**Kick-off: framed solar module with half-cut monocrystalline cells**

Installers of roof and field arrays need a module that two people can carry and bolt onto racks they already stock. We plan 500,000 a year.

**Output**
- At least 360 W in standard sunlight.
- 25 to 40 V at peak power, and no more than 16 A short-circuited, to suit the inverters and optimisers in use.
- With its lower half in the shadow of the row in front, it keeps at least 40% of its power. One wholly covered cell costs no more than 40%.

**Size and mass**
- No more than 1.9 x 1.25 m, and no more than 25 kg.

**What it fits**
- Edge clamps for frames 30 mm high, which reach up to 10 mm over the face.
- Two continuous cross rails behind the module, 990 or 1150 mm apart along its length. M8 bolts with 16 mm washers sit 1090 mm apart across it.
- An M4 earth screw, which must bond all exposed metal.
- Modules stand upright, 20 mm apart, and plug directly into their neighbours. Use 4 mm² solar cable and IEC 62852 connectors for a 4 mm pin, one of each sex.

**Loads**
- Snow of 5400 Pa on the face; wind of 2400 Pa from behind.
- A 100 N tug on a lead must not reach an electrical joint.

**Electrical safety**
- For 1500 V DC systems. Live parts stay at least 10.4 mm in from the edge of the glass.
- Electrical enclosures and connectors to IP68.

**Environment**
- 25 years outdoors at -40 to +85 °C, in rain and frost. The frame must not hold water.
- Service is washing, inspection and exchange of the whole module.

# The design

## What the sun, snow and wind ask

A stock half cell of 182 x 91 mm gives 0.59 V and 6.55 A, or 3.86 W. At 360 W plus losses, I need about a hundred.

My outline comes to 1722 x 1134 mm. Snow then presses with 5400 x 1.722 x 1.134 = 10.5 kN, and wind lifts with 4.7 kN. The worst wind case for the long rails is bolts at 990, which leave 366 mm of rail overhanging at each end.

## Arranging cells for voltage and shade

I use six columns of 18 cells, split into an upper and a lower field. The fields lie in parallel, so each works alone when the other is shaded. Three groups in series each have a bypass diode.

| Choice | Option | Result |
|---|---|---|
| Wiring | **54 in series by 2** | 31.9 V and 13.1 A before losses |
| | 108 in series | 63.7 V: over 40 V |
| Rows per field | **9** | 1722 mm long, 402 W |
| | 10 | 1907 mm: too long |
| | 8 | about 358 W: too little |
| Bypass groups | **3** | a covered cell costs about 35% |
| | 2 | costs half |
| Back of the laminate | **0.3 mm sheet** | 22.1 kg |
| | 2 + 2 mm glass, no sheet | about 25.2 kg: too heavy |
| Junction | **three boxes at mid-length** | ribbons end at their terminals |
| | one box at an end | two 840 mm output ribbons lose 1 W each and cross behind cells |

The cells sum to 108 x 3.86 = 417 W. Glass and film take about 1.5%, and the copper an estimated 8.5 W. Most of that is in the cell wires: 1080 runs x (0.645 A)² x 14.7 mΩ = 6.6 W. About 402 W remains, at 31.2 V and 12.9 A.

## Carrying current past 108 cells

Ten 0.3 mm wires run along each cell's front and crank to the next one's back. The crank rises 0.48 mm at 25° and, with its bends, fits the 1.5 mm gap between cells.

End ribbons, 5 x 0.3 mm, join pairs of strings. Centre ribbons, 6 x 0.4 mm, lie in the 16 mm gap between the fields. They have three breaks of 5 mm, one under each box. Without the middle break its group would be shorted.

At each break two tails rise through a 12 mm hole in the backsheet and fold onto terminals. The terminals leave a 10 x 10 mm opening, so the 6 mm tails have 2 mm of play each side and stay in sight for soldering.

The lead wires are the live parts nearest the glass edge, 11.5 mm away at the ends. At the sides the cells stand 13 mm away.

## A 30 mm frame that stiffens a thin pane

The laminate is 4.5 mm thick: 3.2 glass, two 0.5 films and the 0.3 backsheet. It sits in a 5.5 mm groove with 0.5 mm of silicone on each face.

The lip is 11 mm wide, which covers the clamps' 10 mm reach. It laps the glass by 8 mm and stops 5 mm short of the cells at the sides. Lip and rear flange put metal far from the neutral axis, and a closed chamber resists twist and takes the corner keys. The 30 mm flange gives a 16 mm washer a seat beside the chamber.

Wind, bolts at 990: the short rail hangs 386 N on the long rail's end. The moment at the bolt is 386 x 0.366 + 20 = 161 N·m. The section there, less the 9 mm slot, has a modulus of 1088 mm³, so bending reaches 148 MPa. The alloy yields at about 240.

Snow is 2.25 times as heavy and would yield the frame if it stood alone; with twist I estimate at about 3100 Pa. The cross rails run 22 mm behind the backsheet, and the snow rating depends on the sagging laminate coming to rest on them. That it does so before the frame yields isn't shown. I must work out the sag before release; if it is too small, the rails need a stronger section.

Each rail has four 8 x 4 mm drains, two from the chamber and two from the gutter inside it. The chamber's drains start 3.2 mm from the outer wall, so the lowest rail of a tilted module keeps some water. They must move up to that wall. Each long rail has two 5 mm earth holes. The keys' teeth are 0.2 mm over size, to cut the anodising and bond the rails.

## Boxes that stay dry and shed diode heat

Each box is 100 x 40 mm and, with its lid, ends 5.4 mm short of the frame's rear plane. At least 11.4 mm of bonded floor surrounds its window. Silicone potting covers the diode by 3 mm.

A conducting diode makes about 5.5 W. Its 38 x 33 x 0.8 mm terminals spread this into the potting. I estimate the tab at 56 K and the plastic posts at 47 K over the module.

On an 85 °C module the posts thus reach about 132 °C, and at 1.25 times the short-circuit current an estimated 146. Ordinary PC softens near 147, and soft posts could let live terminals shift and start a fire. So the boxes, and the clamps welded to them, are of PEI. It is flame-retardant by nature and softens near 217 °C, 71 K above the hottest posts. The lids carry nothing live and are of PC. The diode's own tab reaches about 141 °C at 5.5 W, and its junction more, so the bought part still needs a temperature rating to match.

Outside the outer boxes a clamp grips the cable with three ribs, each biting 0.35 mm into the jacket.

## Making 500,000 a year

| Pieces | Material | Process | What it asks |
|---|---|---|---|
| Glass | tempered low-iron glass | bought | no holes |
| Half cells | crystal silicon | bought | gaps between cells |
| Front and rear film | clear EVA, listed in the program as EPDM rubber | cut from roll | flat sheets, plain holes |
| Backsheet, label | polyester film | cut from roll; die-cut | plain outlines |
| Wires, ribbons | tinned copper ETP | cut and bent | shallow cranks; bend radius one thickness on the ribbons |
| Rails | aluminium 6061-T6, anodised | extruded, mitred, holes cut | one section for long and short |
| Corner keys | aluminium 6061-T6, bare | extruded, sawn | teeth along the extrusion |
| Boxes, clamps, lids | PEI; lids PC V0 | injection moulded | walls near 2 mm, draft |
| Terminals | tinned copper ETP | stamped | flat, rounded corners |
| Edge seal, beds, potting | silicone | dispensed | shapes that neighbours contain |

Also bought: 45 V, 30 A Schottky diodes in TO-263, 4 mm² cable, and 1500 V connectors.

## From glass to lid

1. Lay film, soldered strings, rear film and backsheet on the glass, pass the tails through, and laminate under vacuum.
2. Fill the grooves with silicone. Push on the long rails, then the short rails with their keys pressed in, and stake the corners.
3. Solder each diode across two terminals, stake the unit into its box, then weld on the cable and its clamp at the two outer boxes.
4. Bed the boxes on silicone, fold and solder the tails, pot, snap on the lids, and label.

## Check against the brief

| Target | Verdict |
|---|---|
| 1.9 x 1.25 m | met: 1.722 x 1.134 m |
| 25 kg | met: 22.1 kg |
| 360 W | to be tested; 402 W by calculation, if the film is as clear as assumed |
| 25 to 40 V; 16 A | met: 31.2 V; 13.8 A |
| Lower half shaded, 40% left | to be tested; half of 402 W is 201 W, less what the dark cells draw |
| Covered cell, 40% lost at most | met by calculation: 402/3 + 5.5 = 140 W, 35% |
| Clamps: 30 mm high, 10 mm reach | met: 30 and 11 mm |
| M8 bolts at 990 or 1150, by 1090 | met: eight slots, 9 x 14 mm |
| Earth bond | to be tested |
| Plugging into a neighbour | met: two 380 mm leads span about 300 mm between clamps |
| Cable and connectors | met: 4 mm², IEC 62852 |
| Wind 2400 Pa | to be tested; rails at 148 MPa in bending |
| Snow 5400 Pa | not shown: the frame alone yields at about 3100 Pa; the cross rails' support is to be worked out, then tested |
| 100 N tug | to be tested |
| Live parts 10.4 mm from glass edge | met as drawn: 11.5 mm; the strings' placing tolerance, still to be set, must stay within 1.1 mm |
| 1500 V DC | to be tested |
| IP68; 25 years at -40 to +85 °C | to be tested, with the film's clarity, the staking and welding of the PEI, and a hot run of the diodes |
| No standing water | missed when tilted: up to 3.2 mm stays in the lowest chamber until its drains are moved |
| 500,000 a year | to be tested on the line; the processes suit it |

Two weak spots stay open: the frame cannot bear full snow on its bolts alone, and its lowest chamber keeps some water until the drains are moved. A third I accept, since service exchanges whole modules: potted boxes cannot be repaired, so a failed diode costs a module.

design.py (build123d, millimetres) builds the pieces and their assembly, and ends with product, the parts list, where each made piece names the folder of its shop programs. Its other words: bodies: what moves as one, the first standing still; joins: how the copies of a body hold; order: each copy with the way it comes from, and how far; stands: false if it is held, hung or bolted down; mounted: what a wall, door or bench holds; in_place: wound, tied or threaded where it sits; carries: the load of its use; yearly: how many are made in a year; spec: the ratings, loads, sizes and flows of such a product; tools: tool points with their payload; harnesses: wires and cables with their ends, holds and runs, cut to length.

FILE: design.py
"""Framed 400 W solar module with 108 half-cut cells, 54 in series by 2 in parallel."""
from math import pi, radians, tan
from build123d import *

# Pieces are drawn as they lie on the line, sunny side down: x across, y along, z toward the back.
LENGTH, WIDTH, DEPTH = 1722, 1134, 30
SYSTEM_VOLTS, SHORT_AMPS, SNOW_PA, WIND_PA = 1500, 13.8, 5400, 2400

# Cells and their wires
COLUMNS, ROWS = 6, 9
CELL_W, CELL_H, CELL_CHAMFER = 182, 91, 10
CELL_T = 0.18
COLUMN_GAP, ROW_GAP, MID_GAP = 2, 1.5, 16
COLUMN_PITCH, ROW_PITCH = CELL_W + COLUMN_GAP, CELL_H + ROW_GAP
STRING_L = ROWS * ROW_PITCH - ROW_GAP
WIRES, WIRE_PITCH, WIRE_D = 10, 16, 0.3
WIRE_RUN, LEAD_RUN = 87, 7.5  # soldered length on a cell; reach past a string's end
CRANK_ANGLE, CRANK_R, CRANK_RISE = 25, 1, CELL_T + WIRE_D  # from a cell's front to the next one's back

# Bus ribbons
END_RIBBON_W, MID_RIBBON_W, END_RIBBON_L, END_GAP = 5, 6, 338, 2
END_RIBBON_T, MID_RIBBON_T = 0.3, 0.4
GROUP_PITCH = 2 * COLUMN_PITCH
BREAK = 5  # between centre ribbons; without the middle one its group would be shorted
TAIL_R, TAIL_FOLD = 0.4, 9

# Laminate
PANE_L, PANE_W, PANE_R = 1716, 1128, 2
GLASS_T, FILM_T, BACKSHEET_T, TAIL_HOLE = 3.2, 0.5, 0.3, 12
LABEL_L, LABEL_W, LABEL_T, LABEL_Y = 140, 60, 0.1, -650

# Frame
LIP = 11  # stands clear of the stock cells, so as not to shade them
WALL, LIP_T, SHELF, SHELF_T, FLANGE, FLANGE_T = 1.3, 3, 13, 1.5, 30, 2
EDGE_R, CORNER_BREAK, BOND = 0.4, 0.8, 0.5
SLOT_L, SLOT_W, SLOT_SPANS, SLOT_IN = 14, 9, (990, 1150), 22  # M8 bolts into two cross rails, at either span
EARTH_D, EARTH_SPAN = 5, 200  # for an M4 earth screw and toothed washer
DRAIN_L, DRAIN_W, DRAIN_END, DRAIN_IN = 8, 4, 60, (6.5, 15.5)  # from the chamber, and from the gutter inside it
KEY_LEG, KEY_WALL, KEY_PLAY = 35, 2, 0.4
TEETH_X, TOOTH_H, TOOTH_LAND = (32, 19, 15.5, 12), 1, 0.2
KEY_BITE = 0.2  # the teeth cut through the anodising, grip the rails and bond them for earth
STAKE_X, STAKE_R, STAKE_H = 27, 3.5, 1.5  # a dimple of the rail in a notch of each leg

# Depths behind the frame's face
Z_GLASS = LIP_T + BOND
Z_FUSED = Z_GLASS + GLASS_T + FILM_T  # where the two films meet, in the middle of the cells
Z_CELL = Z_FUSED - CELL_T / 2
Z_BACKSHEET = Z_FUSED + FILM_T
Z_BACK = Z_BACKSHEET + BACKSHEET_T
Z_SHELF = Z_BACK + BOND
Z_CHAMBER = Z_SHELF + SHELF_T
CHAMBER_W, CHAMBER_H = SHELF - 2 * WALL, DEPTH - FLANGE_T - Z_CHAMBER

# Junction boxes, centred on the ribbons: 11 or more of bonded floor lies between their window and the weather
BOX_L, BOX_W, BOX_H, BOX_R, BOX_WALL, FLOOR_R, DRAFT = 100, 40, 14, 4, 2, 0.5, 1
BED_T, FOOT_D, WINDOW_L, WINDOW_W, POT_LEVEL = 0.8, 2, 76, 13, 11.5
SEAT, PAD_X = 3.2, 20  # bosses and pads under the terminals
POST_X, POST_Y, POST_D, POST_TIP, POST_H, BOSS_D, HEAD_D, HEAD_H = 33, 12, 2.4, 1.6, 4, 3.6, 4, 1
BARB_X, BARB_L, BARB_H, BARB_OUT = 30, 5, 2.5, 0.8
LID_T, LID_W, LID_PLAY, ROOT_R = 1.8, 44, 0.3, 0.4
SPIGOT_H, SPIGOT_T, LEAD_IN = 2, 1.3, 0.8  # spigot and rim are both chamfered
LOOP_W, LOOP_T, LOOP_BAR, LOOP_PLAY = 9, 1.2, 2, 0.1
SADDLE_L, SADDLE_W, CLAMP_T, NOTCH_ANGLE = 12, 11, 1.8, 30
SEAM_X, SEAM_Y, RIDGE, GROOVE = BOX_L / 2 - 0.9, 4.2, (0.7, 0.6), (1.2, 0.3)  # the clamp's weld: (wide, high)
CABLE_D, CORE_D, GRIP_D, GRIP_W, GRIP_PITCH = 5.7, 2.6, 5, 1.2, 3
TERMINAL_L, TERMINAL_W, TERMINAL_T, TERMINAL_GAP, TERMINAL_R = 38, 33, 0.8, 2, 1
TAIL_OPENING, POST_HOLE, DIODE_Y = 10, 2.6, 11
PARTING = SEAT + TERMINAL_T + CORE_D / 2  # the cable's axis lies in the parting
SADDLE_X = BOX_L / 2 - BOX_WALL + SADDLE_L / 2
NOTCH_TOP = SADDLE_W / 2 + (BOX_H - PARTING) * tan(radians(NOTCH_ANGLE))
TAIL_X = (BREAK + MID_RIBBON_T) / 2
Z_BOX = Z_BACK + BED_T
TAIL_H = Z_BOX + SEAT + TERMINAL_T - Z_CELL
POSTS = [(i * POST_X, j * POST_Y) for i in (-1, 1) for j in (-1, 1)]

# Leads, with 4 mm PV connectors to IEC 62852
LEAD_L, STUB_L, PLUG_X, PLUG_Y, Z_PLUG = 380, 12.5, 480, 330, Z_BACK + 10
PLUG_R, WAIST_R, CONTACT_R, PIN_R, PIN_DEPTH = 9.4, 7, 2.6, 2, 13.5
BARREL_R, BARREL_L, STEP_R, STEP_L, O_RING_ROOT, O_RING_CORD = 4, 22.5, 4.6, 4.5, 3.6, 1.5  # PV female
SLEEVE_R, MOUTH_R, MOUTH_L, BORE_R, BORE_L, LATCH_L = 6, 4.85, 5, 4.05, 23, 9  # PV male
FEMALE_L, MALE_L, NUT_L = 36, 56, 18

BASE = (Align.CENTER, Align.CENTER, Align.MIN)


# ---------------------------------------------------------------- laminate
def pane(thickness, tail_holes=False):
    with BuildPart() as sheet:
        with BuildSketch():
            RectangleRounded(PANE_W, PANE_L, PANE_R)
            if tail_holes:
                with GridLocations(GROUP_PITCH, 0, 3, 1):
                    Circle(TAIL_HOLE / 2, mode=Mode.SUBTRACT)
        extrude(amount=thickness)
    return sheet.part


def make_glass():
    return pane(GLASS_T)


def make_front_film():
    """Melts round cells and wires in the laminator; both films are drawn as flat sheets, with these sunk into them"""
    return pane(FILM_T)


def make_rear_film():
    return pane(FILM_T, tail_holes=True)


def make_backsheet():
    """A 1500 V grade: polyester with a weather skin behind and a primer toward the film, drawn as one ply"""
    return pane(BACKSHEET_T, tail_holes=True)


def make_label():
    with BuildPart() as label:
        with BuildSketch():
            RectangleRounded(LABEL_L, LABEL_W, PANE_R)
        extrude(amount=LABEL_T)
    return label.part


def make_cell():
    """Half of a square wafer. The front (z = 0) is negative, the back positive."""
    with BuildPart() as cell:
        with BuildSketch() as wafer:
            Rectangle(CELL_W, CELL_H)
            chamfer(wafer.vertices().group_by(Axis.Y)[-1], CELL_CHAMFER)
        extrude(amount=CELL_T)
    return cell.part


def wire_path(front_run):
    """(y, z) of a wire that comes along the cells' front and cranks to their back in the gap at y = 0."""
    crank = CRANK_RISE / tan(radians(CRANK_ANGLE)) / 2
    return [(-front_run - ROW_GAP / 2, 0), (-crank, 0), (crank, CRANK_RISE), (WIRE_RUN + ROW_GAP / 2, CRANK_RISE)]


def cranked_wire(front_run):
    path = wire_path(front_run)
    with BuildPart() as wire:
        with BuildLine(Plane.YZ):
            FilletPolyline(path, radius=CRANK_R)
        with BuildSketch(Plane.XZ.offset(-path[0][0])):
            Circle(WIRE_D / 2)
        sweep()
    return wire.part


def make_link_wire():
    return cranked_wire(WIRE_RUN)


def make_rear_lead():
    return cranked_wire(LEAD_RUN - ROW_GAP)


def make_front_lead():
    with BuildPart() as wire:
        with BuildSketch(Plane.XZ.offset(WIRE_RUN)):
            Circle(WIRE_D / 2)
        extrude(amount=-WIRE_RUN - LEAD_RUN)
    return wire.part


def make_end_ribbon():
    with BuildPart() as ribbon:
        Box(END_RIBBON_L, END_RIBBON_W, END_RIBBON_T, align=BASE)
    return ribbon.part


def bent_ribbon(path):
    with BuildPart() as ribbon:
        with BuildSketch(Plane.XZ.shift_origin((0, 0, MID_RIBBON_T / 2))):
            with BuildLine():
                FilletPolyline(path, radius=TAIL_R + MID_RIBBON_T / 2)
            trace(line_width=MID_RIBBON_T)
        extrude(amount=MID_RIBBON_W / 2, both=True)
    return ribbon.part


# (x, z) of a tail: raised to pass backsheet and box (in the laminator it lies flat), then folded onto its terminal and soldered
RAISED_TAIL = [(TAIL_X, TAIL_H + TAIL_FOLD - (2 - pi / 2) * (TAIL_R + MID_RIBBON_T / 2)), (TAIL_X, 0)]
FOLDED_TAIL = [(TAIL_X + TAIL_FOLD, TAIL_H), (TAIL_X, TAIL_H), (TAIL_X, 0)]


def outer_path(tail):
    return [*tail, (END_RIBBON_L / 2, 0)]


def inner_path(tail):
    return [*tail, *[(GROUP_PITCH - x, z) for x, z in reversed(tail)]]


def make_outer_ribbon():
    return bent_ribbon(outer_path(FOLDED_TAIL))


def make_inner_ribbon():
    return bent_ribbon(inner_path(FOLDED_TAIL))


# ---------------------------------------------------------------- frame
RAIL_OUTLINE = [(0, 0), (LIP, 0), (LIP, LIP_T), (WALL, LIP_T), (WALL, Z_SHELF), (SHELF, Z_SHELF), (SHELF, DEPTH - FLANGE_T),
                (FLANGE, DEPTH - FLANGE_T), (FLANGE, DEPTH), (0, DEPTH)]
RAIL_CHAMBER = [(WALL, Z_CHAMBER), (SHELF - WALL, Z_CHAMBER), (SHELF - WALL, DEPTH - FLANGE_T), (WALL, DEPTH - FLANGE_T)]
SLOTS = [(i * span / 2, SLOT_IN) for span in SLOT_SPANS for i in (-1, 1)]
EARTH_HOLES = [(i * EARTH_SPAN / 2, SLOT_IN) for i in (-1, 1)]


def drains(length):
    return [(i * (length / 2 - DRAIN_END), y) for i in (-1, 1) for y in DRAIN_IN]


def rail(length, mounts, staked=True):
    """Outer face on y = 0: lip, groove, chamber and rear flange. Its mitres have blunt tips, and are staked onto the keys."""
    with BuildPart() as bar:
        with BuildSketch(Plane.YZ) as profile:
            Polygon(*RAIL_OUTLINE, align=None)
            Polygon(*RAIL_CHAMBER, align=None, mode=Mode.SUBTRACT)
            fillet(profile.vertices(), EDGE_R)
        extrude(amount=length / 2, both=True)
        for end in (-1, 1):
            split(bisect_by=Plane((end * length / 2, 0, 0), z_dir=(-end, -1, 0)))
            split(bisect_by=Plane((end * (length / 2 - CORNER_BREAK), 0, 0), z_dir=(-end, 1, 0)))
            for y, mode in [(SHELF - WALL, Mode.ADD), (SHELF, Mode.SUBTRACT)] if staked else []:
                with Locations(Location((end * (length / 2 - WALL - STAKE_X), y, Z_CHAMBER + CHAMBER_H / 2), (90, 0, 0))):
                    Cone(STAKE_R, STAKE_R - STAKE_H, STAKE_H, align=BASE, mode=mode)
        with BuildSketch(Plane.XY.offset(DEPTH)):
            with Locations(*drains(length)):
                SlotOverall(DRAIN_L, DRAIN_W)
            if mounts:
                with Locations(*SLOTS):
                    SlotOverall(SLOT_L, SLOT_W)
                with Locations(*EARTH_HOLES):
                    Circle(EARTH_D / 2)
        extrude(amount=-FLANGE_T, mode=Mode.SUBTRACT)
    return bar.part


def make_long_rail():
    return rail(LENGTH, mounts=True)


def make_short_rail():
    return rail(WIDTH, mounts=False)


def key_outlines():
    """The key's outline and its two voids. Each leg has barbed teeth, and a notch where the rail is staked onto one more."""
    crest, floor = CHAMBER_W + KEY_BITE, CHAMBER_W - STAKE_H
    root = crest - TOOTH_H
    teeth = [corner for x in TEETH_X for corner in [(x + TOOTH_LAND, crest), (x, crest), (x, root)]]
    flank = [(STAKE_R, CHAMBER_W), (STAKE_R - STAKE_H, floor), (TOOTH_H / 2, floor), (TOOTH_LAND / 2, floor + KEY_BITE)]
    notch = [(STAKE_X + x, y) for x, y in flank] + [(STAKE_X - x, y) for x, y in reversed(flank)]
    leg = [(KEY_LEG - KEY_WALL, 0), (KEY_LEG, TOOTH_H), (KEY_LEG, root), *teeth[:3], *notch, (notch[-1][0] - TOOTH_H, root), *teeth[3:]]
    void = [(2 * KEY_WALL, KEY_WALL), (KEY_LEG - KEY_WALL, KEY_WALL), (KEY_LEG - KEY_WALL, floor - KEY_WALL), (floor, floor - KEY_WALL)]
    turned = lambda points: [(y, x) for x, y in reversed(points)]
    return [(0, 0), *leg, (root, root), *turned(leg)], [void, turned(void)]


def make_corner_key():
    outline, voids = key_outlines()
    with BuildPart() as key:
        with BuildSketch():
            Polygon(*outline, align=None)
            for void in voids:
                Polygon(*void, align=None, mode=Mode.SUBTRACT)
        extrude(amount=CHAMBER_H - KEY_PLAY)
    return key.part


def make_edge_seal():
    """Silicone that fills the grooves round the laminate's edge."""
    with BuildPart() as seal:
        with BuildSketch(Plane.XY.offset(LIP_T)):
            Rectangle(WIDTH - 2 * WALL, LENGTH - 2 * WALL)
        extrude(amount=Z_SHELF - LIP_T)
        fillet(seal.edges(), EDGE_R)
        for land, depth in ((LIP, -DEPTH), (SHELF, DEPTH)):
            with BuildSketch(Plane.XY.offset(Z_FUSED)):
                Rectangle(WIDTH - 2 * (land - EDGE_R), LENGTH - 2 * (land - EDGE_R))
            extrude(amount=depth, mode=Mode.SUBTRACT)
        with Locations((0, 0, Z_GLASS)):
            add(pane(Z_BACK - Z_GLASS), mode=Mode.SUBTRACT)
    return seal.part


# ---------------------------------------------------------------- junction boxes
def box_room():
    """The inside of a box, and the window in its floor for the tails and the lower welding electrode."""
    with BuildPart() as room:
        with BuildSketch(Plane.XY.offset(BOX_H)):
            RectangleRounded(BOX_L - 2 * BOX_WALL, BOX_W - 2 * BOX_WALL, BOX_R - BOX_WALL)
        extrude(amount=BOX_WALL - BOX_H, taper=DRAFT)
        fillet(room.faces().sort_by(Axis.Z)[0].edges(), BOX_WALL / 2)
        with BuildSketch(Plane.XY.offset(BOX_WALL)):
            RectangleRounded(WINDOW_L, WINDOW_W, BOX_WALL)
        extrude(amount=-BOX_WALL, taper=DRAFT)
        with BuildSketch(Plane.XY.offset(BOX_H)):  # the rim's lead-in for the lid
            RectangleRounded(BOX_L - 2 * (BOX_WALL - LEAD_IN), BOX_W - 2 * (BOX_WALL - LEAD_IN), BOX_R - BOX_WALL + LEAD_IN)
        extrude(amount=-BOX_WALL, taper=45)
    return room.part


def cable_seat():
    """The room of the cable between saddle and clamp; three ribs bite into its jacket."""
    with BuildPart() as seat:
        with Locations(Location((SADDLE_X, 0, PARTING), (0, 90, 0))):
            Cylinder(CABLE_D / 2, SADDLE_L + 2 * BOX_WALL)
            with Locations((0, 0, -GRIP_PITCH), (0, 0, 0), (0, 0, GRIP_PITCH)):
                Cylinder(CABLE_D, GRIP_W, mode=Mode.SUBTRACT)
            Cylinder(GRIP_D / 2, SADDLE_L)
    return seat.part


def make_diode_box(staked=True):
    """The middle box. Its posts are moulded tapered and melted over the terminals."""
    with BuildPart() as box:
        with BuildSketch(Plane.XY.offset(PARTING)) as waist:
            RectangleRounded(BOX_L, BOX_W, BOX_R)
        extrude(amount=BOX_H - PARTING, taper=DRAFT)
        extrude(waist.sketch, amount=-PARTING, taper=DRAFT)
        fillet(box.faces().sort_by(Axis.Z)[0].edges(), FLOOR_R)
        add(box_room(), mode=Mode.SUBTRACT)
        with BuildSketch():  # feet that keep the bed its thickness
            with Locations(*POSTS):
                Circle(FOOT_D / 2)
        extrude(amount=-BED_T)
        with BuildSketch(Plane.XY.offset(BOX_WALL)):  # supports of the terminals
            with Locations(*POSTS, *GridLocations(2 * PAD_X, 2 * POST_Y, 2, 2)):
                Circle(BOSS_D / 2)
        extrude(amount=SEAT - BOX_WALL, taper=DRAFT)
        with Locations(*[(x, y, SEAT) for x, y in POSTS]):
            Cylinder(POST_D / 2, TERMINAL_T, align=BASE)
            with Locations((0, 0, TERMINAL_T)):
                if staked:
                    Cylinder(HEAD_D / 2, HEAD_H, align=BASE)
                else:
                    Cone(POST_D / 2, POST_TIP / 2, POST_H, align=BASE)
        for x in (-BARB_X, BARB_X):  # ramped barbs for the lid
            with BuildSketch(Plane.YZ.offset(x).shift_origin((x, 0, PARTING))):
                with Locations((BOX_W / 2, 0)):
                    Polygon((-BARB_OUT, 0), (BARB_OUT, 0), (BARB_OUT, BARB_OUT), (-BARB_OUT, BARB_OUT + BARB_H), align=None)
                mirror(about=Plane.YZ)
            extrude(amount=BARB_L / 2, both=True)
    return box.part


def half_shell(way):
    """The saddle (way = -1) or the clamp (1) round the cable, before its seat is sunk."""
    with BuildPart() as shell:
        with BuildSketch(Plane.XY.offset(PARTING)):
            with Locations((SADDLE_X, 0)):
                Rectangle(SADDLE_L, SADDLE_W)
        extrude(amount=way * (CABLE_D / 2 + CLAMP_T), taper=DRAFT)
        fillet(shell.faces().sort_by(Axis.Z, reverse=way > 0)[0].edges().filter_by(Axis.X), CABLE_D / 2)
    return shell.part


def notch():
    """A V through the box's end, down to the saddle."""
    with BuildPart() as vee:
        with BuildSketch(Plane.YZ.offset(BOX_L / 2)):
            Polygon((-SADDLE_W / 2, PARTING), (SADDLE_W / 2, PARTING), (NOTCH_TOP, BOX_H), (-NOTCH_TOP, BOX_H), align=None)
        extrude(amount=2 * BOX_WALL, both=True)
    return vee.part


def seam(wide, high):
    """A V-shaped bead across the notch's floor, up both its flanks and along both lands of the saddle."""
    foot, tip = (SEAM_X, SADDLE_W / 2, PARTING), (SADDLE_X + SADDLE_L / 2, SEAM_Y, PARTING)
    runs = [((SEAM_X, 0, PARTING), foot), (foot, (SEAM_X, NOTCH_TOP, BOX_H)), ((SEAM_X, SEAM_Y, PARTING), tip)]
    with BuildPart() as bead:
        for start, end in runs:
            way = Vector(end) - Vector(start)
            with BuildSketch(Plane(start, x_dir=(1, 0, 0) if way.Y else (0, 1, 0), z_dir=way)):
                Polygon((wide / 2, 0), (0, high), (-wide / 2, 0), (0, -high), align=None)
            extrude(amount=way.length + high)
        mirror(about=Plane.XZ)
    return bead.part


def make_cable_box(staked=True):
    """An outer box: a notch in one end opens onto the cable's saddle. A groove in both locates the clamp and takes its melt."""
    with BuildPart() as box:
        add([make_diode_box(staked), half_shell(-1)])
        add([notch(), seam(*GROOVE), cable_seat()], mode=Mode.SUBTRACT)
    return box.part


def make_cable_clamp():
    """Fills the notch and covers the saddle. Its ridge melts down into the box's groove, but is drawn as moulded"""
    with BuildPart() as clamp:
        add([make_diode_box(), half_shell(-1)])
        add(notch() + seam(*RIDGE), mode=Mode.INTERSECT)
        add(half_shell(1))
        add(cable_seat(), mode=Mode.SUBTRACT)
    return clamp.part


def lid_windows(side):
    with BuildPart() as windows:
        with Locations(*[(x, side * BOX_W, PARTING - BOX_H - LID_PLAY) for x in (-BARB_X, BARB_X)]):
            Box(BARB_L + 2 * LID_PLAY, BOX_W, BARB_H + BARB_OUT, align=BASE)
    return windows.part


def make_lid():
    """A plate on the box's rim, a spigot inside it, and four loops that snap over the barbs."""
    loop_y, loop_l = BOX_W / 2 + LOOP_PLAY + LOOP_T / 2, BOX_H - PARTING + LID_PLAY + LOOP_BAR
    with BuildPart() as lid:
        with BuildSketch():
            RectangleRounded(BOX_L, LID_W, BOX_R)
        extrude(amount=LID_T, taper=DRAFT)
        with BuildSketch():
            spigot = RectangleRounded(BOX_L - 2 * (BOX_WALL + LID_PLAY), BOX_W - 2 * (BOX_WALL + LID_PLAY), BOX_R - BOX_WALL)
            offset(spigot, -SPIGOT_T, mode=Mode.SUBTRACT)
        extrude(amount=-SPIGOT_H)
        chamfer(lid.faces().sort_by(Axis.Z)[0].outer_wire().edges(), LEAD_IN)
        with BuildSketch():
            with GridLocations(2 * BARB_X, 2 * loop_y, 2, 2):
                Rectangle(LOOP_W, LOOP_T)
        extrude(amount=-loop_l, taper=DRAFT / 2)
        border, middle = lid.faces().filter_by_position(Axis.Z, 0, 0).filter_by(Plane.XY).sort_by(SortBy.AREA)
        fillet(border.inner_wires().edges() + middle.edges(), ROOT_R)
        add([lid_windows(1), lid_windows(-1)], mode=Mode.SUBTRACT)
    return lid.part


def make_terminal():
    """Carries the current and spreads the diode's heat. The tails rise, in sight, through the opening that two of them leave."""
    with BuildPart() as terminal:
        with BuildSketch() as plate:
            with Locations(((TERMINAL_GAP + TERMINAL_L) / 2, 0)):
                Rectangle(TERMINAL_L, TERMINAL_W)
            Rectangle(TAIL_OPENING, TAIL_OPENING, mode=Mode.SUBTRACT)
            fillet(plate.vertices(), TERMINAL_R)
            with Locations(*POSTS[2:]):
                Circle(POST_HOLE / 2, mode=Mode.SUBTRACT)
        extrude(amount=TERMINAL_T)
    return terminal.part


def make_diode():
    """TO-263: the cathode tab lies toward -x, the two anode legs toward +x."""
    with BuildPart() as diode:
        with Locations((-5.9, 0)):
            Box(9.2, 10, 4.5, align=BASE)
        with Locations((-11.1, 0)):
            Box(1.2, 10, 1.3, align=BASE)
        for y in (-2.54, 2.54):
            with BuildSketch(Plane.XZ.offset(y)):
                Polygon((-1.3, 2.9), (-1.3, 2.4), (0, 2.4), (1, 0), (3.6, 0), (3.6, 0.5), (1.4, 0.5), (0.4, 2.9), align=None)
            extrude(amount=0.6, both=True)
    return diode.part


def make_box_bed():
    with BuildPart() as bed:
        with BuildSketch():
            RectangleRounded(BOX_L, BOX_W, BOX_R)
            RectangleRounded(WINDOW_L, WINDOW_W, BOX_WALL, mode=Mode.SUBTRACT)
            with Locations(*POSTS):
                Circle(FOOT_D / 2, mode=Mode.SUBTRACT)
        extrude(amount=-BED_T)
    return bed.part


TERMINAL_PLACES = [Pos(0, 0, SEAT) * Rot(0, 0, turn) for turn in (180, 0)]
DIODE_PLACE = Pos(0, DIODE_Y, SEAT + TERMINAL_T)
WELD_X, WELD_L = TERMINAL_GAP / 2 + TERMINAL_L, 8  # the cable's core is welded onto the terminal's end


def make_potting(cable_side):
    """Filled silicone of 0.5 W/mK round all that is live. At 5.5 W the diode's tab runs 56 K over the module, the posts 47 K."""
    terminal, ribbon, box = make_terminal(), make_outer_ribbon(), make_diode_box()
    tails = [Pos(0, 0, Z_CELL - Z_BOX) * Rot(0, 0, turn) * ribbon for turn in (0, 180)]
    inserts = [box, DIODE_PLACE * make_diode(), *tails, *[place * terminal for place in TERMINAL_PLACES]]
    with BuildPart() as potting:
        add(box_room())
        split(bisect_by=Plane.XY.offset(POT_LEVEL), keep=Keep.BOTTOM)
        with BuildSketch():
            RectangleRounded(WINDOW_L, WINDOW_W, BOX_WALL)
        extrude(amount=-BED_T)
        with BuildSketch(Plane.XY.offset(-BED_T)):  # it runs down into the tails' hole
            Circle(TAIL_HOLE / 2)
        extrude(amount=Z_FUSED - Z_BACK)
        with Locations(*[(x, y, SEAT) for x, y in POSTS]):
            Cylinder(POST_HOLE / 2, TERMINAL_T, align=BASE, mode=Mode.SUBTRACT)
        for insert in inserts:
            add(insert, mode=Mode.SUBTRACT)
        for x, diameter in [(WELD_X - WELD_L, CORE_D), (WELD_X + 1, CABLE_D)] if cable_side else []:
            with BuildSketch(Plane.YZ.offset(cable_side * x)):
                with Locations((0, PARTING)):
                    Circle(diameter / 2)
            extrude(amount=cable_side * BOX_L / 2, mode=Mode.SUBTRACT)
    return potting.part


# ---------------------------------------------------------------- connectors: z = 0 is the mating plane
def revolved(*profile):
    with BuildPart() as body:
        with BuildSketch(Plane.XZ):
            Polygon(*profile, align=None)
        revolve(axis=Axis.Z)
    return body.part


def housing(nose, length):
    """A connector's nose, its waist, and the fluted gland nut that grips and seals the cable."""
    nut = NUT_L - length
    with BuildPart() as body:
        add(revolved((CONTACT_R, nut), *nose, (WAIST_R, nut), (PLUG_R, nut), (PLUG_R, 5 - length), (SLEEVE_R, -length),
                     (CABLE_D / 2, -length), (CABLE_D / 2, nut)))
        with Locations((0, 0, -length)), PolarLocations(PLUG_R + 1, 6):
            Cylinder(2, NUT_L, align=BASE, mode=Mode.SUBTRACT)
    return body.part


def make_female_connector():
    """A barrel, a step with the O-ring's groove, and two latch arms with a lead-in."""
    land = (STEP_L - O_RING_CORD) / 2 - 0.3
    with BuildPart() as female:
        add(housing([(CONTACT_R, BARREL_L), (BARREL_R, BARREL_L), (BARREL_R, STEP_L), (STEP_R, STEP_L), (STEP_R, STEP_L - land),
                     (O_RING_ROOT, STEP_L - land), (O_RING_ROOT, land), (STEP_R, land), (STEP_R, 0),
                     (PLUG_R, 0), (PLUG_R, -5), (WAIST_R, -8)], FEMALE_L))
        with BuildSketch(Plane.XZ):
            Polygon((6.8, 0), (7.9, 0), (7.9, LATCH_L + 0.2), (8.6, LATCH_L + 0.2), (7.6, LATCH_L + 4), (6.8, LATCH_L + 4), align=None)
            mirror(about=Plane.YZ)
        extrude(amount=1.5, both=True)
    return female.part


def make_male_connector():
    """A sleeve round the pin, and a bridge on each side that a latch arm hooks behind."""
    with BuildPart() as male:
        add(housing([(CONTACT_R, -BORE_L - 2), (PIN_R, -BORE_L - 2), (PIN_R, -BORE_L), (BORE_R, -BORE_L), (BORE_R, -MOUTH_L),
                     (MOUTH_R, -MOUTH_L), (MOUTH_R, 0), (SLEEVE_R, 0), (SLEEVE_R, -BORE_L), (WAIST_R, -BORE_L - 2)], MALE_L))
        with BuildSketch():
            Circle(PLUG_R)
            Rectangle(2 * PLUG_R, 6, mode=Mode.INTERSECT)
            Rectangle(16, 3.4, mode=Mode.SUBTRACT)
            Circle(SLEEVE_R, mode=Mode.SUBTRACT)
        extrude(amount=-LATCH_L)
    return male.part


def make_socket_contact():
    crimp, mouth = NUT_L - FEMALE_L, BARREL_L - 1.5
    return revolved((0, crimp), (CONTACT_R, crimp), (CONTACT_R, mouth), (PIN_R, mouth), (PIN_R, 0), (0, 0))


def make_pin_contact():
    crimp, collar = NUT_L - MALE_L, -BORE_L - 2
    return revolved((0, crimp), (CONTACT_R, crimp), (CONTACT_R, collar), (PIN_R, collar), (PIN_R, -PIN_DEPTH - 1),
                    (PIN_R - 1, -PIN_DEPTH), (0, -PIN_DEPTH))


def make_o_ring():
    with BuildPart() as ring:
        Torus(O_RING_ROOT + O_RING_CORD / 2, O_RING_CORD / 2)
    return ring.part


# ---------------------------------------------------------------- places
UP = Pos(0, 0, LENGTH / 2) * Rot(-90, 0, 0)  # stands the module upright, its face toward -y
FIELDS = [(side, column) for side in (-1, 1) for column in range(COLUMNS)]
# A string's chamfers point to its negative end: outward in every other column. The module's plus pole is at -x.
STRINGS = [UP * Pos((column - (COLUMNS - 1) / 2) * COLUMN_PITCH, side * (MID_GAP + STRING_L) / 2, Z_CELL)
           * Rot(0, 0, 90 - 90 * side * (-1) ** column) for side, column in FIELDS]
ROW_Y = [(row - (ROWS - 1) / 2) * ROW_PITCH for row in range(ROWS)]
WIRE_X = [(k - (WIRES - 1) / 2) * WIRE_PITCH for k in range(WIRES)]
GROUP_X = [-GROUP_PITCH, 0, GROUP_PITCH]
END_RIBBON_Y = MID_GAP / 2 + STRING_L + END_GAP + END_RIBBON_W / 2
BOXES = [UP * Pos(x, 0, Z_BOX) for x in GROUP_X]
OUTER_BOXES = [BOXES[0] * Rot(0, 0, 180), BOXES[2]]
CORNERS = [UP * Pos(i * (WIDTH / 2 - WALL), j * (LENGTH / 2 - WALL), Z_CHAMBER + KEY_PLAY / 2) * Rot(0, 0, 90 * k)
           for k, (i, j) in enumerate([(-1, -1), (1, -1), (1, 1), (-1, 1)])]
FEMALE = UP * Pos(-PLUG_X, PLUG_Y + FEMALE_L, Z_PLUG) * Rot(-90, 0, 0)
MALE = UP * Pos(PLUG_X, PLUG_Y + MALE_L, Z_PLUG) * Rot(-90, 0, 0)

if __name__ == "__main__":
    cell, link, rear_lead, front_lead = make_cell(), make_link_wire(), make_rear_lead(), make_front_lead()
    end_ribbon, outer_ribbon, inner_ribbon = make_end_ribbon(), make_outer_ribbon(), make_inner_ribbon()
    long_rail, short_rail, key = make_long_rail(), make_short_rail(), make_corner_key()
    cable_box, clamp, lid, bed = make_cable_box(), make_cable_clamp(), make_lid(), make_box_bed()
    terminal, diode = make_terminal(), make_diode()
    assembly = Compound(children=[
        UP * Pos(0, 0, Z_GLASS) * make_glass(),  # Glass-1
        UP * Pos(0, 0, Z_FUSED - FILM_T) * make_front_film(),  # Front film-1
        *[s * Pos(0, y) * cell for s in STRINGS for y in ROW_Y],  # Half cell
        *[s * Pos(x, y + ROW_PITCH / 2, -WIRE_D / 2) * link for s in STRINGS for y in ROW_Y[:-1] for x in WIRE_X],  # Link wire
        *[s * Pos(x, ROW_Y[0] - ROW_PITCH / 2, -WIRE_D / 2) * rear_lead for s in STRINGS for x in WIRE_X],  # Rear lead
        *[s * Pos(x, STRING_L / 2, -WIRE_D / 2) * front_lead for s in STRINGS for x in WIRE_X],  # Front lead
        *[UP * Pos(x, side * END_RIBBON_Y, Z_CELL) * end_ribbon for side in (-1, 1) for x in GROUP_X],  # End ribbon
        *[UP * Rot(0, 0, turn) * Pos(GROUP_PITCH, 0, Z_CELL) * outer_ribbon for turn in (180, 0)],  # Outer ribbon
        *[UP * Pos(x, 0, Z_CELL) * inner_ribbon for x in GROUP_X[:2]],  # Inner ribbon
        UP * Pos(0, 0, Z_FUSED) * make_rear_film(),  # Rear film-1
        UP * Pos(0, 0, Z_BACKSHEET) * make_backsheet(),  # Backsheet-1
        UP * Pos(0, LABEL_Y, Z_BACK) * make_label(),  # Label-1
        UP * make_edge_seal(),  # Edge seal-1
        *[UP * Rot(0, 0, turn) * Pos(0, -WIDTH / 2) * long_rail for turn in (-90, 90)],  # Long rail
        *[UP * Rot(0, 0, turn) * Pos(0, -LENGTH / 2) * short_rail for turn in (0, 180)],  # Short rail
        *[corner * key for corner in CORNERS],  # Corner key
        *[box * bed for box in BOXES],  # Box bed
        *[box * cable_box for box in OUTER_BOXES],  # Cable box
        BOXES[1] * make_diode_box(),  # Diode box-1
        *[box * clamp for box in OUTER_BOXES],  # Cable clamp
        *[box * place * terminal for box in BOXES for place in TERMINAL_PLACES],  # Terminal
        *[box * DIODE_PLACE * diode for box in BOXES],  # Bypass diode
        BOXES[0] * make_potting(-1),  # Plus potting-1
        BOXES[1] * make_potting(0),  # Middle potting-1
        BOXES[2] * make_potting(1),  # Minus potting-1
        *[box * Pos(0, 0, BOX_H) * lid for box in BOXES],  # Lid
        FEMALE * make_female_connector(),  # Female connector-1
        FEMALE * make_socket_contact(),  # Socket contact-1
        FEMALE * Pos(0, 0, STEP_L / 2) * make_o_ring(),  # O-ring-1
        MALE * make_male_connector(),  # Male connector-1
        MALE * make_pin_contact(),  # Pin contact-1
    ])


# ---------------------------------------------------------------- product
def copies(piece, count, first=1):
    return [f"{piece}-{k}" for k in range(first, first + count)]


def made(piece, material, finish, **more):
    return {piece: {"folder": piece.lower().replace(" ", "_"), "material": material, "finish": finish, **more}}


def point(place, *xyz):
    return [round(v, 2) for v in (place * Pos(*xyz)).position]


def cell_of(string, row):
    return f"Half cell-{string * ROWS + row + 1}"


def links_of(string, row):
    return copies("Link wire", WIRES, (string * (ROWS - 1) + row) * WIRES + 1)


EACH_STRING = range(len(STRINGS))
CENTRE_RIBBONS = ["Outer ribbon-1", "Inner ribbon-1", "Inner ribbon-2", "Outer ribbon-2"]
BOX_NAMES = ["Cable box-1", "Diode box-1", "Cable box-2"]
POTTINGS = ["Plus potting-1", "Middle potting-1", "Minus potting-1"]
CONNECTORS = [[["Female connector-1", "Socket contact-1", "O-ring-1"]], [], [["Male connector-1", "Pin contact-1"]]]
CLAMPS = [[["Cable clamp-1"]], [], [["Cable clamp-2"]]]
BACK = {"from": [0, 1, 0], "travel": 40}

# The silicone goes on wet and is its own adhesive. The films are not glued: they melt and bond in the vacuum laminator
joins = [["Front film-1", "Glass-1", "glue"], ["Rear film-1", "Front film-1", "glue"], ["Backsheet-1", "Rear film-1", "glue"],
         ["Label-1", "Backsheet-1", "glue"], ["Edge seal-1", "Glass-1", "glue"], ["Edge seal-1", "Backsheet-1", "glue"]]
# An end ribbon loops two strings; the centre ribbons put the two fields in parallel and the three groups in series.
for s, (side, column) in enumerate(FIELDS):
    ribbons = [CENTRE_RIBBONS[(column + 1) // 2], f"End ribbon-{s // 2 + 1}"]
    for lead, row, ribbon in (("Rear lead", 0, ribbons[column % 2]), ("Front lead", ROWS - 1, ribbons[1 - column % 2])):
        joins += [[wire, to, "solder"] for wire in copies(lead, WIRES, s * WIRES + 1) for to in (cell_of(s, row), ribbon)]
    joins += [[wire, cell_of(s, row + k), "solder"] for row in range(ROWS - 1) for wire in links_of(s, row) for k in (0, 1)]
    joins += [[cell_of(s, row), film, "glue"] for row in range(ROWS) for film in ("Front film-1", "Rear film-1")]
joins += [[bar, "Edge seal-1", "glue"] for bar in copies("Long rail", 2) + copies("Short rail", 2)]
for k, (long, short) in enumerate([(1, 1), (2, 1), (2, 2), (1, 2)], 1):
    joins += [[bar, f"Corner key-{k}", how] for bar in (f"Long rail-{long}", f"Short rail-{short}") for how in ("stake", "press")]
joins += [[f"Cable clamp-{k}", f"Cable box-{k}", "weld"] for k in (1, 2)]  # ultrasonic
box_steps = []
for k, box in enumerate(BOX_NAMES):
    terminals, diode = copies("Terminal", 2, 2 * k + 1), f"Bypass diode-{k + 1}"
    joins += [[f"Box bed-{k + 1}", to, "glue"] for to in (box, "Backsheet-1")] + [[POTTINGS[k], box, "glue"], [f"Lid-{k + 1}", box, "snap"]]
    for terminal, ribbon in zip(terminals, CENTRE_RIBBONS[k:]):
        joins += [[box, terminal, "stake"], [diode, terminal, "solder"], [ribbon, terminal, "solder"]]
    # The diode is soldered on in a carrier that holds both terminals. They are staked in; only then is the lead welded on and clamped.
    fitted = [[f"@diode unit {k + 1}"], *CONNECTORS[k], *CLAMPS[k]]
    box_steps += [{"group": f"diode unit {k + 1}", "steps": [{"put": terminals}, {"put": [diode], **BACK}]},
                  {"group": f"box {k + 1}", "steps": [{"put": [box]}, *[{"put": parts, **BACK} for parts in fitted]]},
                  {"put": [f"@box {k + 1}"], **BACK}]

stringing = [{"put": copies("Front lead", len(STRINGS) * WIRES)}]
for row in reversed(range(ROWS)):
    wires = [wire for s in EACH_STRING for wire in links_of(s, row - 1)] if row else copies("Rear lead", len(STRINGS) * WIRES)
    stringing += [{"put": [cell_of(s, row) for s in EACH_STRING], **BACK}, {"put": wires, **BACK}]
stringing += [{"put": copies("End ribbon", COLUMNS) + CENTRE_RIBBONS, **BACK}]


def harness(name, k, side, terminal, plug):
    box, out = OUTER_BOXES[k - 1], [side, 0, 0]
    return {"name": f"{name} lead", "after": plug,
            "ends": {"box": {"on": terminal, "by": "weld", "at": point(box, WELD_X, 0, PARTING), "out": out},
                     "plug": {"on": plug, "drawn": plug, "by": "MC4", "at": point(UP, side * PLUG_X, PLUG_Y, Z_PLUG), "out": [0, 0, 1]}},
            "holds": {"clamp": {"by": f"Cable clamp-{k}", "at": point(box, SADDLE_X, 0, PARTING), "along": out, "after": f"Cable clamp-{k}"}},
            "runs": [["box", STUB_L, "clamp", LEAD_L, "plug"]],
            "cables": [{"kind": "1x4 solar cable 1500 V", "d": CABLE_D, "from": "box", "to": "plug", "cores": [[name, "1", "1", "black", SHORT_AMPS]]}]}


FRAME_ALLOY = "aluminium 6061-T6"
BOX_PLASTIC, LID_PLASTIC = "PEI", "PC V0"  # a box's posts can reach 146 °C, where PC is about to soften
FILM = "rubber EPDM"
FEMALE_UNIT, MALE_UNIT = "PV connector female 4 mm 1500 V 30 A IP68", "PV connector male 4 mm 1500 V 30 A IP68"

product = {
    "name": "400 W half-cut monocrystalline PV module",
    "yearly": 500000,
    "pieces": {
        "Glass": {"bought": "tempered low-iron solar glass 1716 x 1128 x 3.2, anti-reflection coated",
                  "material": "glass", "finish": "clear", "grams": 15480},
        **made("Front film", FILM, "clear"),
        **made("Rear film", FILM, "clear"),
        **made("Backsheet", "polyester film", "white plastic"),
        **made("Label", "polyester film", "light grey plastic"),
        # Less 1.5% in glass and film and 8.5 W in the copper, the cells give 402 W at 31.2 V and 12.9 A.
        "Half cell": {"bought": "monocrystalline PERC half solar cell 182 x 91, 0.59 V 6.55 A",
                      "material": "crystal silicon", "finish": "#0e0e11 plastic", "grams": 6.9},
        **made("Link wire", "copper ETP", "tin"),
        **made("Rear lead", "copper ETP", "tin"),
        **made("Front lead", "copper ETP", "tin"),
        **made("End ribbon", "copper ETP", "tin"),
        **made("Outer ribbon", "copper ETP", "tin", set=True),
        **made("Inner ribbon", "copper ETP", "tin", set=True),
        **made("Edge seal", "silicone", "white rubber"),
        **made("Long rail", FRAME_ALLOY, "anodised aluminium", set=True),
        **made("Short rail", FRAME_ALLOY, "anodised aluminium", set=True),
        **made("Corner key", FRAME_ALLOY, "aluminium"),
        **made("Box bed", "silicone", "white rubber"),
        **made("Cable box", BOX_PLASTIC, "black plastic", set=True),
        **made("Diode box", BOX_PLASTIC, "black plastic", set=True),
        **made("Cable clamp", BOX_PLASTIC, "black plastic"),
        **made("Lid", LID_PLASTIC, "black plastic"),
        **made("Terminal", "copper ETP", "tin"),
        "Bypass diode": {"bought": "Schottky diode 45 V 30 A TO-263", "finish": "black plastic", "grams": 1.5},
        **made("Plus potting", "silicone", "white rubber"),
        **made("Middle potting", "silicone", "white rubber"),
        **made("Minus potting", "silicone", "white rubber"),
        "Female connector": {"bought": FEMALE_UNIT, "material": "PA6", "finish": "black plastic", "grams": 9},
        "Socket contact": {"bought": FEMALE_UNIT, "material": "copper", "finish": "tin", "grams": 4},
        "O-ring": {"bought": FEMALE_UNIT, "material": "silicone", "finish": "red rubber"},
        "Male connector": {"bought": MALE_UNIT, "material": "PA6", "finish": "black plastic", "grams": 9},
        "Pin contact": {"bought": MALE_UNIT, "material": "copper", "finish": "tin", "grams": 4},
    },
    "bodies": {"module": []},
    "joins": joins,
    "harnesses": [harness("PV+", 1, -1, "Terminal-1", "Female connector-1"), harness("PV-", 2, 1, "Terminal-6", "Male connector-1")],
    "order": [
        {"put": ["Glass-1"]},
        {"put": ["Front film-1"], **BACK},
        {"group": "strings", "steps": stringing},
        {"put": ["@strings"], **BACK},
        {"put": ["Rear film-1"], **BACK},
        {"put": ["Backsheet-1"], **BACK},
        {"put": ["Edge seal-1"], "in_place": "poured"},  # dispensed into the grooves; the rails go on while it is wet
        {"put": ["Long rail-1"], "from": [-1, 0, 0], "travel": 40},
        {"put": ["Long rail-2"], "from": [1, 0, 0], "travel": 40},
        {"group": "top", "steps": [{"put": ["Short rail-1"]}, {"put": ["Corner key-1"], "from": [-1, 0, 0], "travel": 50},
                                   {"put": ["Corner key-2"], "from": [1, 0, 0], "travel": 50}]},
        {"put": ["@top"], "from": [0, 0, 1], "travel": 50},
        {"group": "bottom", "steps": [{"put": ["Short rail-2"]}, {"put": ["Corner key-3"], "from": [1, 0, 0], "travel": 50},
                                      {"put": ["Corner key-4"], "from": [-1, 0, 0], "travel": 50}]},
        {"put": ["@bottom"], "from": [0, 0, -1], "travel": 50},
        {"put": copies("Box bed", 3), "in_place": "poured", **BACK},
        *box_steps,
        {"put": POTTINGS, "in_place": "poured", **BACK},
        {"put": copies("Lid", 3), **BACK},
        {"put": ["Label-1"], **BACK},
    ],
    # Both loads are even pressures. Under full snow the laminate also rests on the two cross rails that the slots bolt to
    "carries": [{"on": ["Glass-1"], "newtons": round(SNOW_PA * LENGTH * WIDTH / 1e6), "way": [0, 1, 0]},
                {"on": ["Backsheet-1"], "newtons": round(WIND_PA * LENGTH * WIDTH / 1e6), "way": [0, -1, 0]}],
    "stands": False,
    "mounted": copies("Long rail", 2),
    # Volts are the system's (its own: 37 open circuit), amps its short circuit, watts what it gives, IP68 its boxes and plugs
    "spec": {"size": [WIDTH, DEPTH, LENGTH], "grams": 22100, "watts": 400, "volts": SYSTEM_VOLTS, "amps": SHORT_AMPS, "ip": "IP68",
             "swap": {"pull": [0, -1, 0], "grip": "Long rail-1", "release": "mounting bolts", "live": False, "tools": True},
             "mates": [["Female connector-1", "PV female"], ["Male connector-1", "PV male"],
                       *[[bar, "mounting slots 9 x 14"] for bar in copies("Long rail", 2)]]},
}
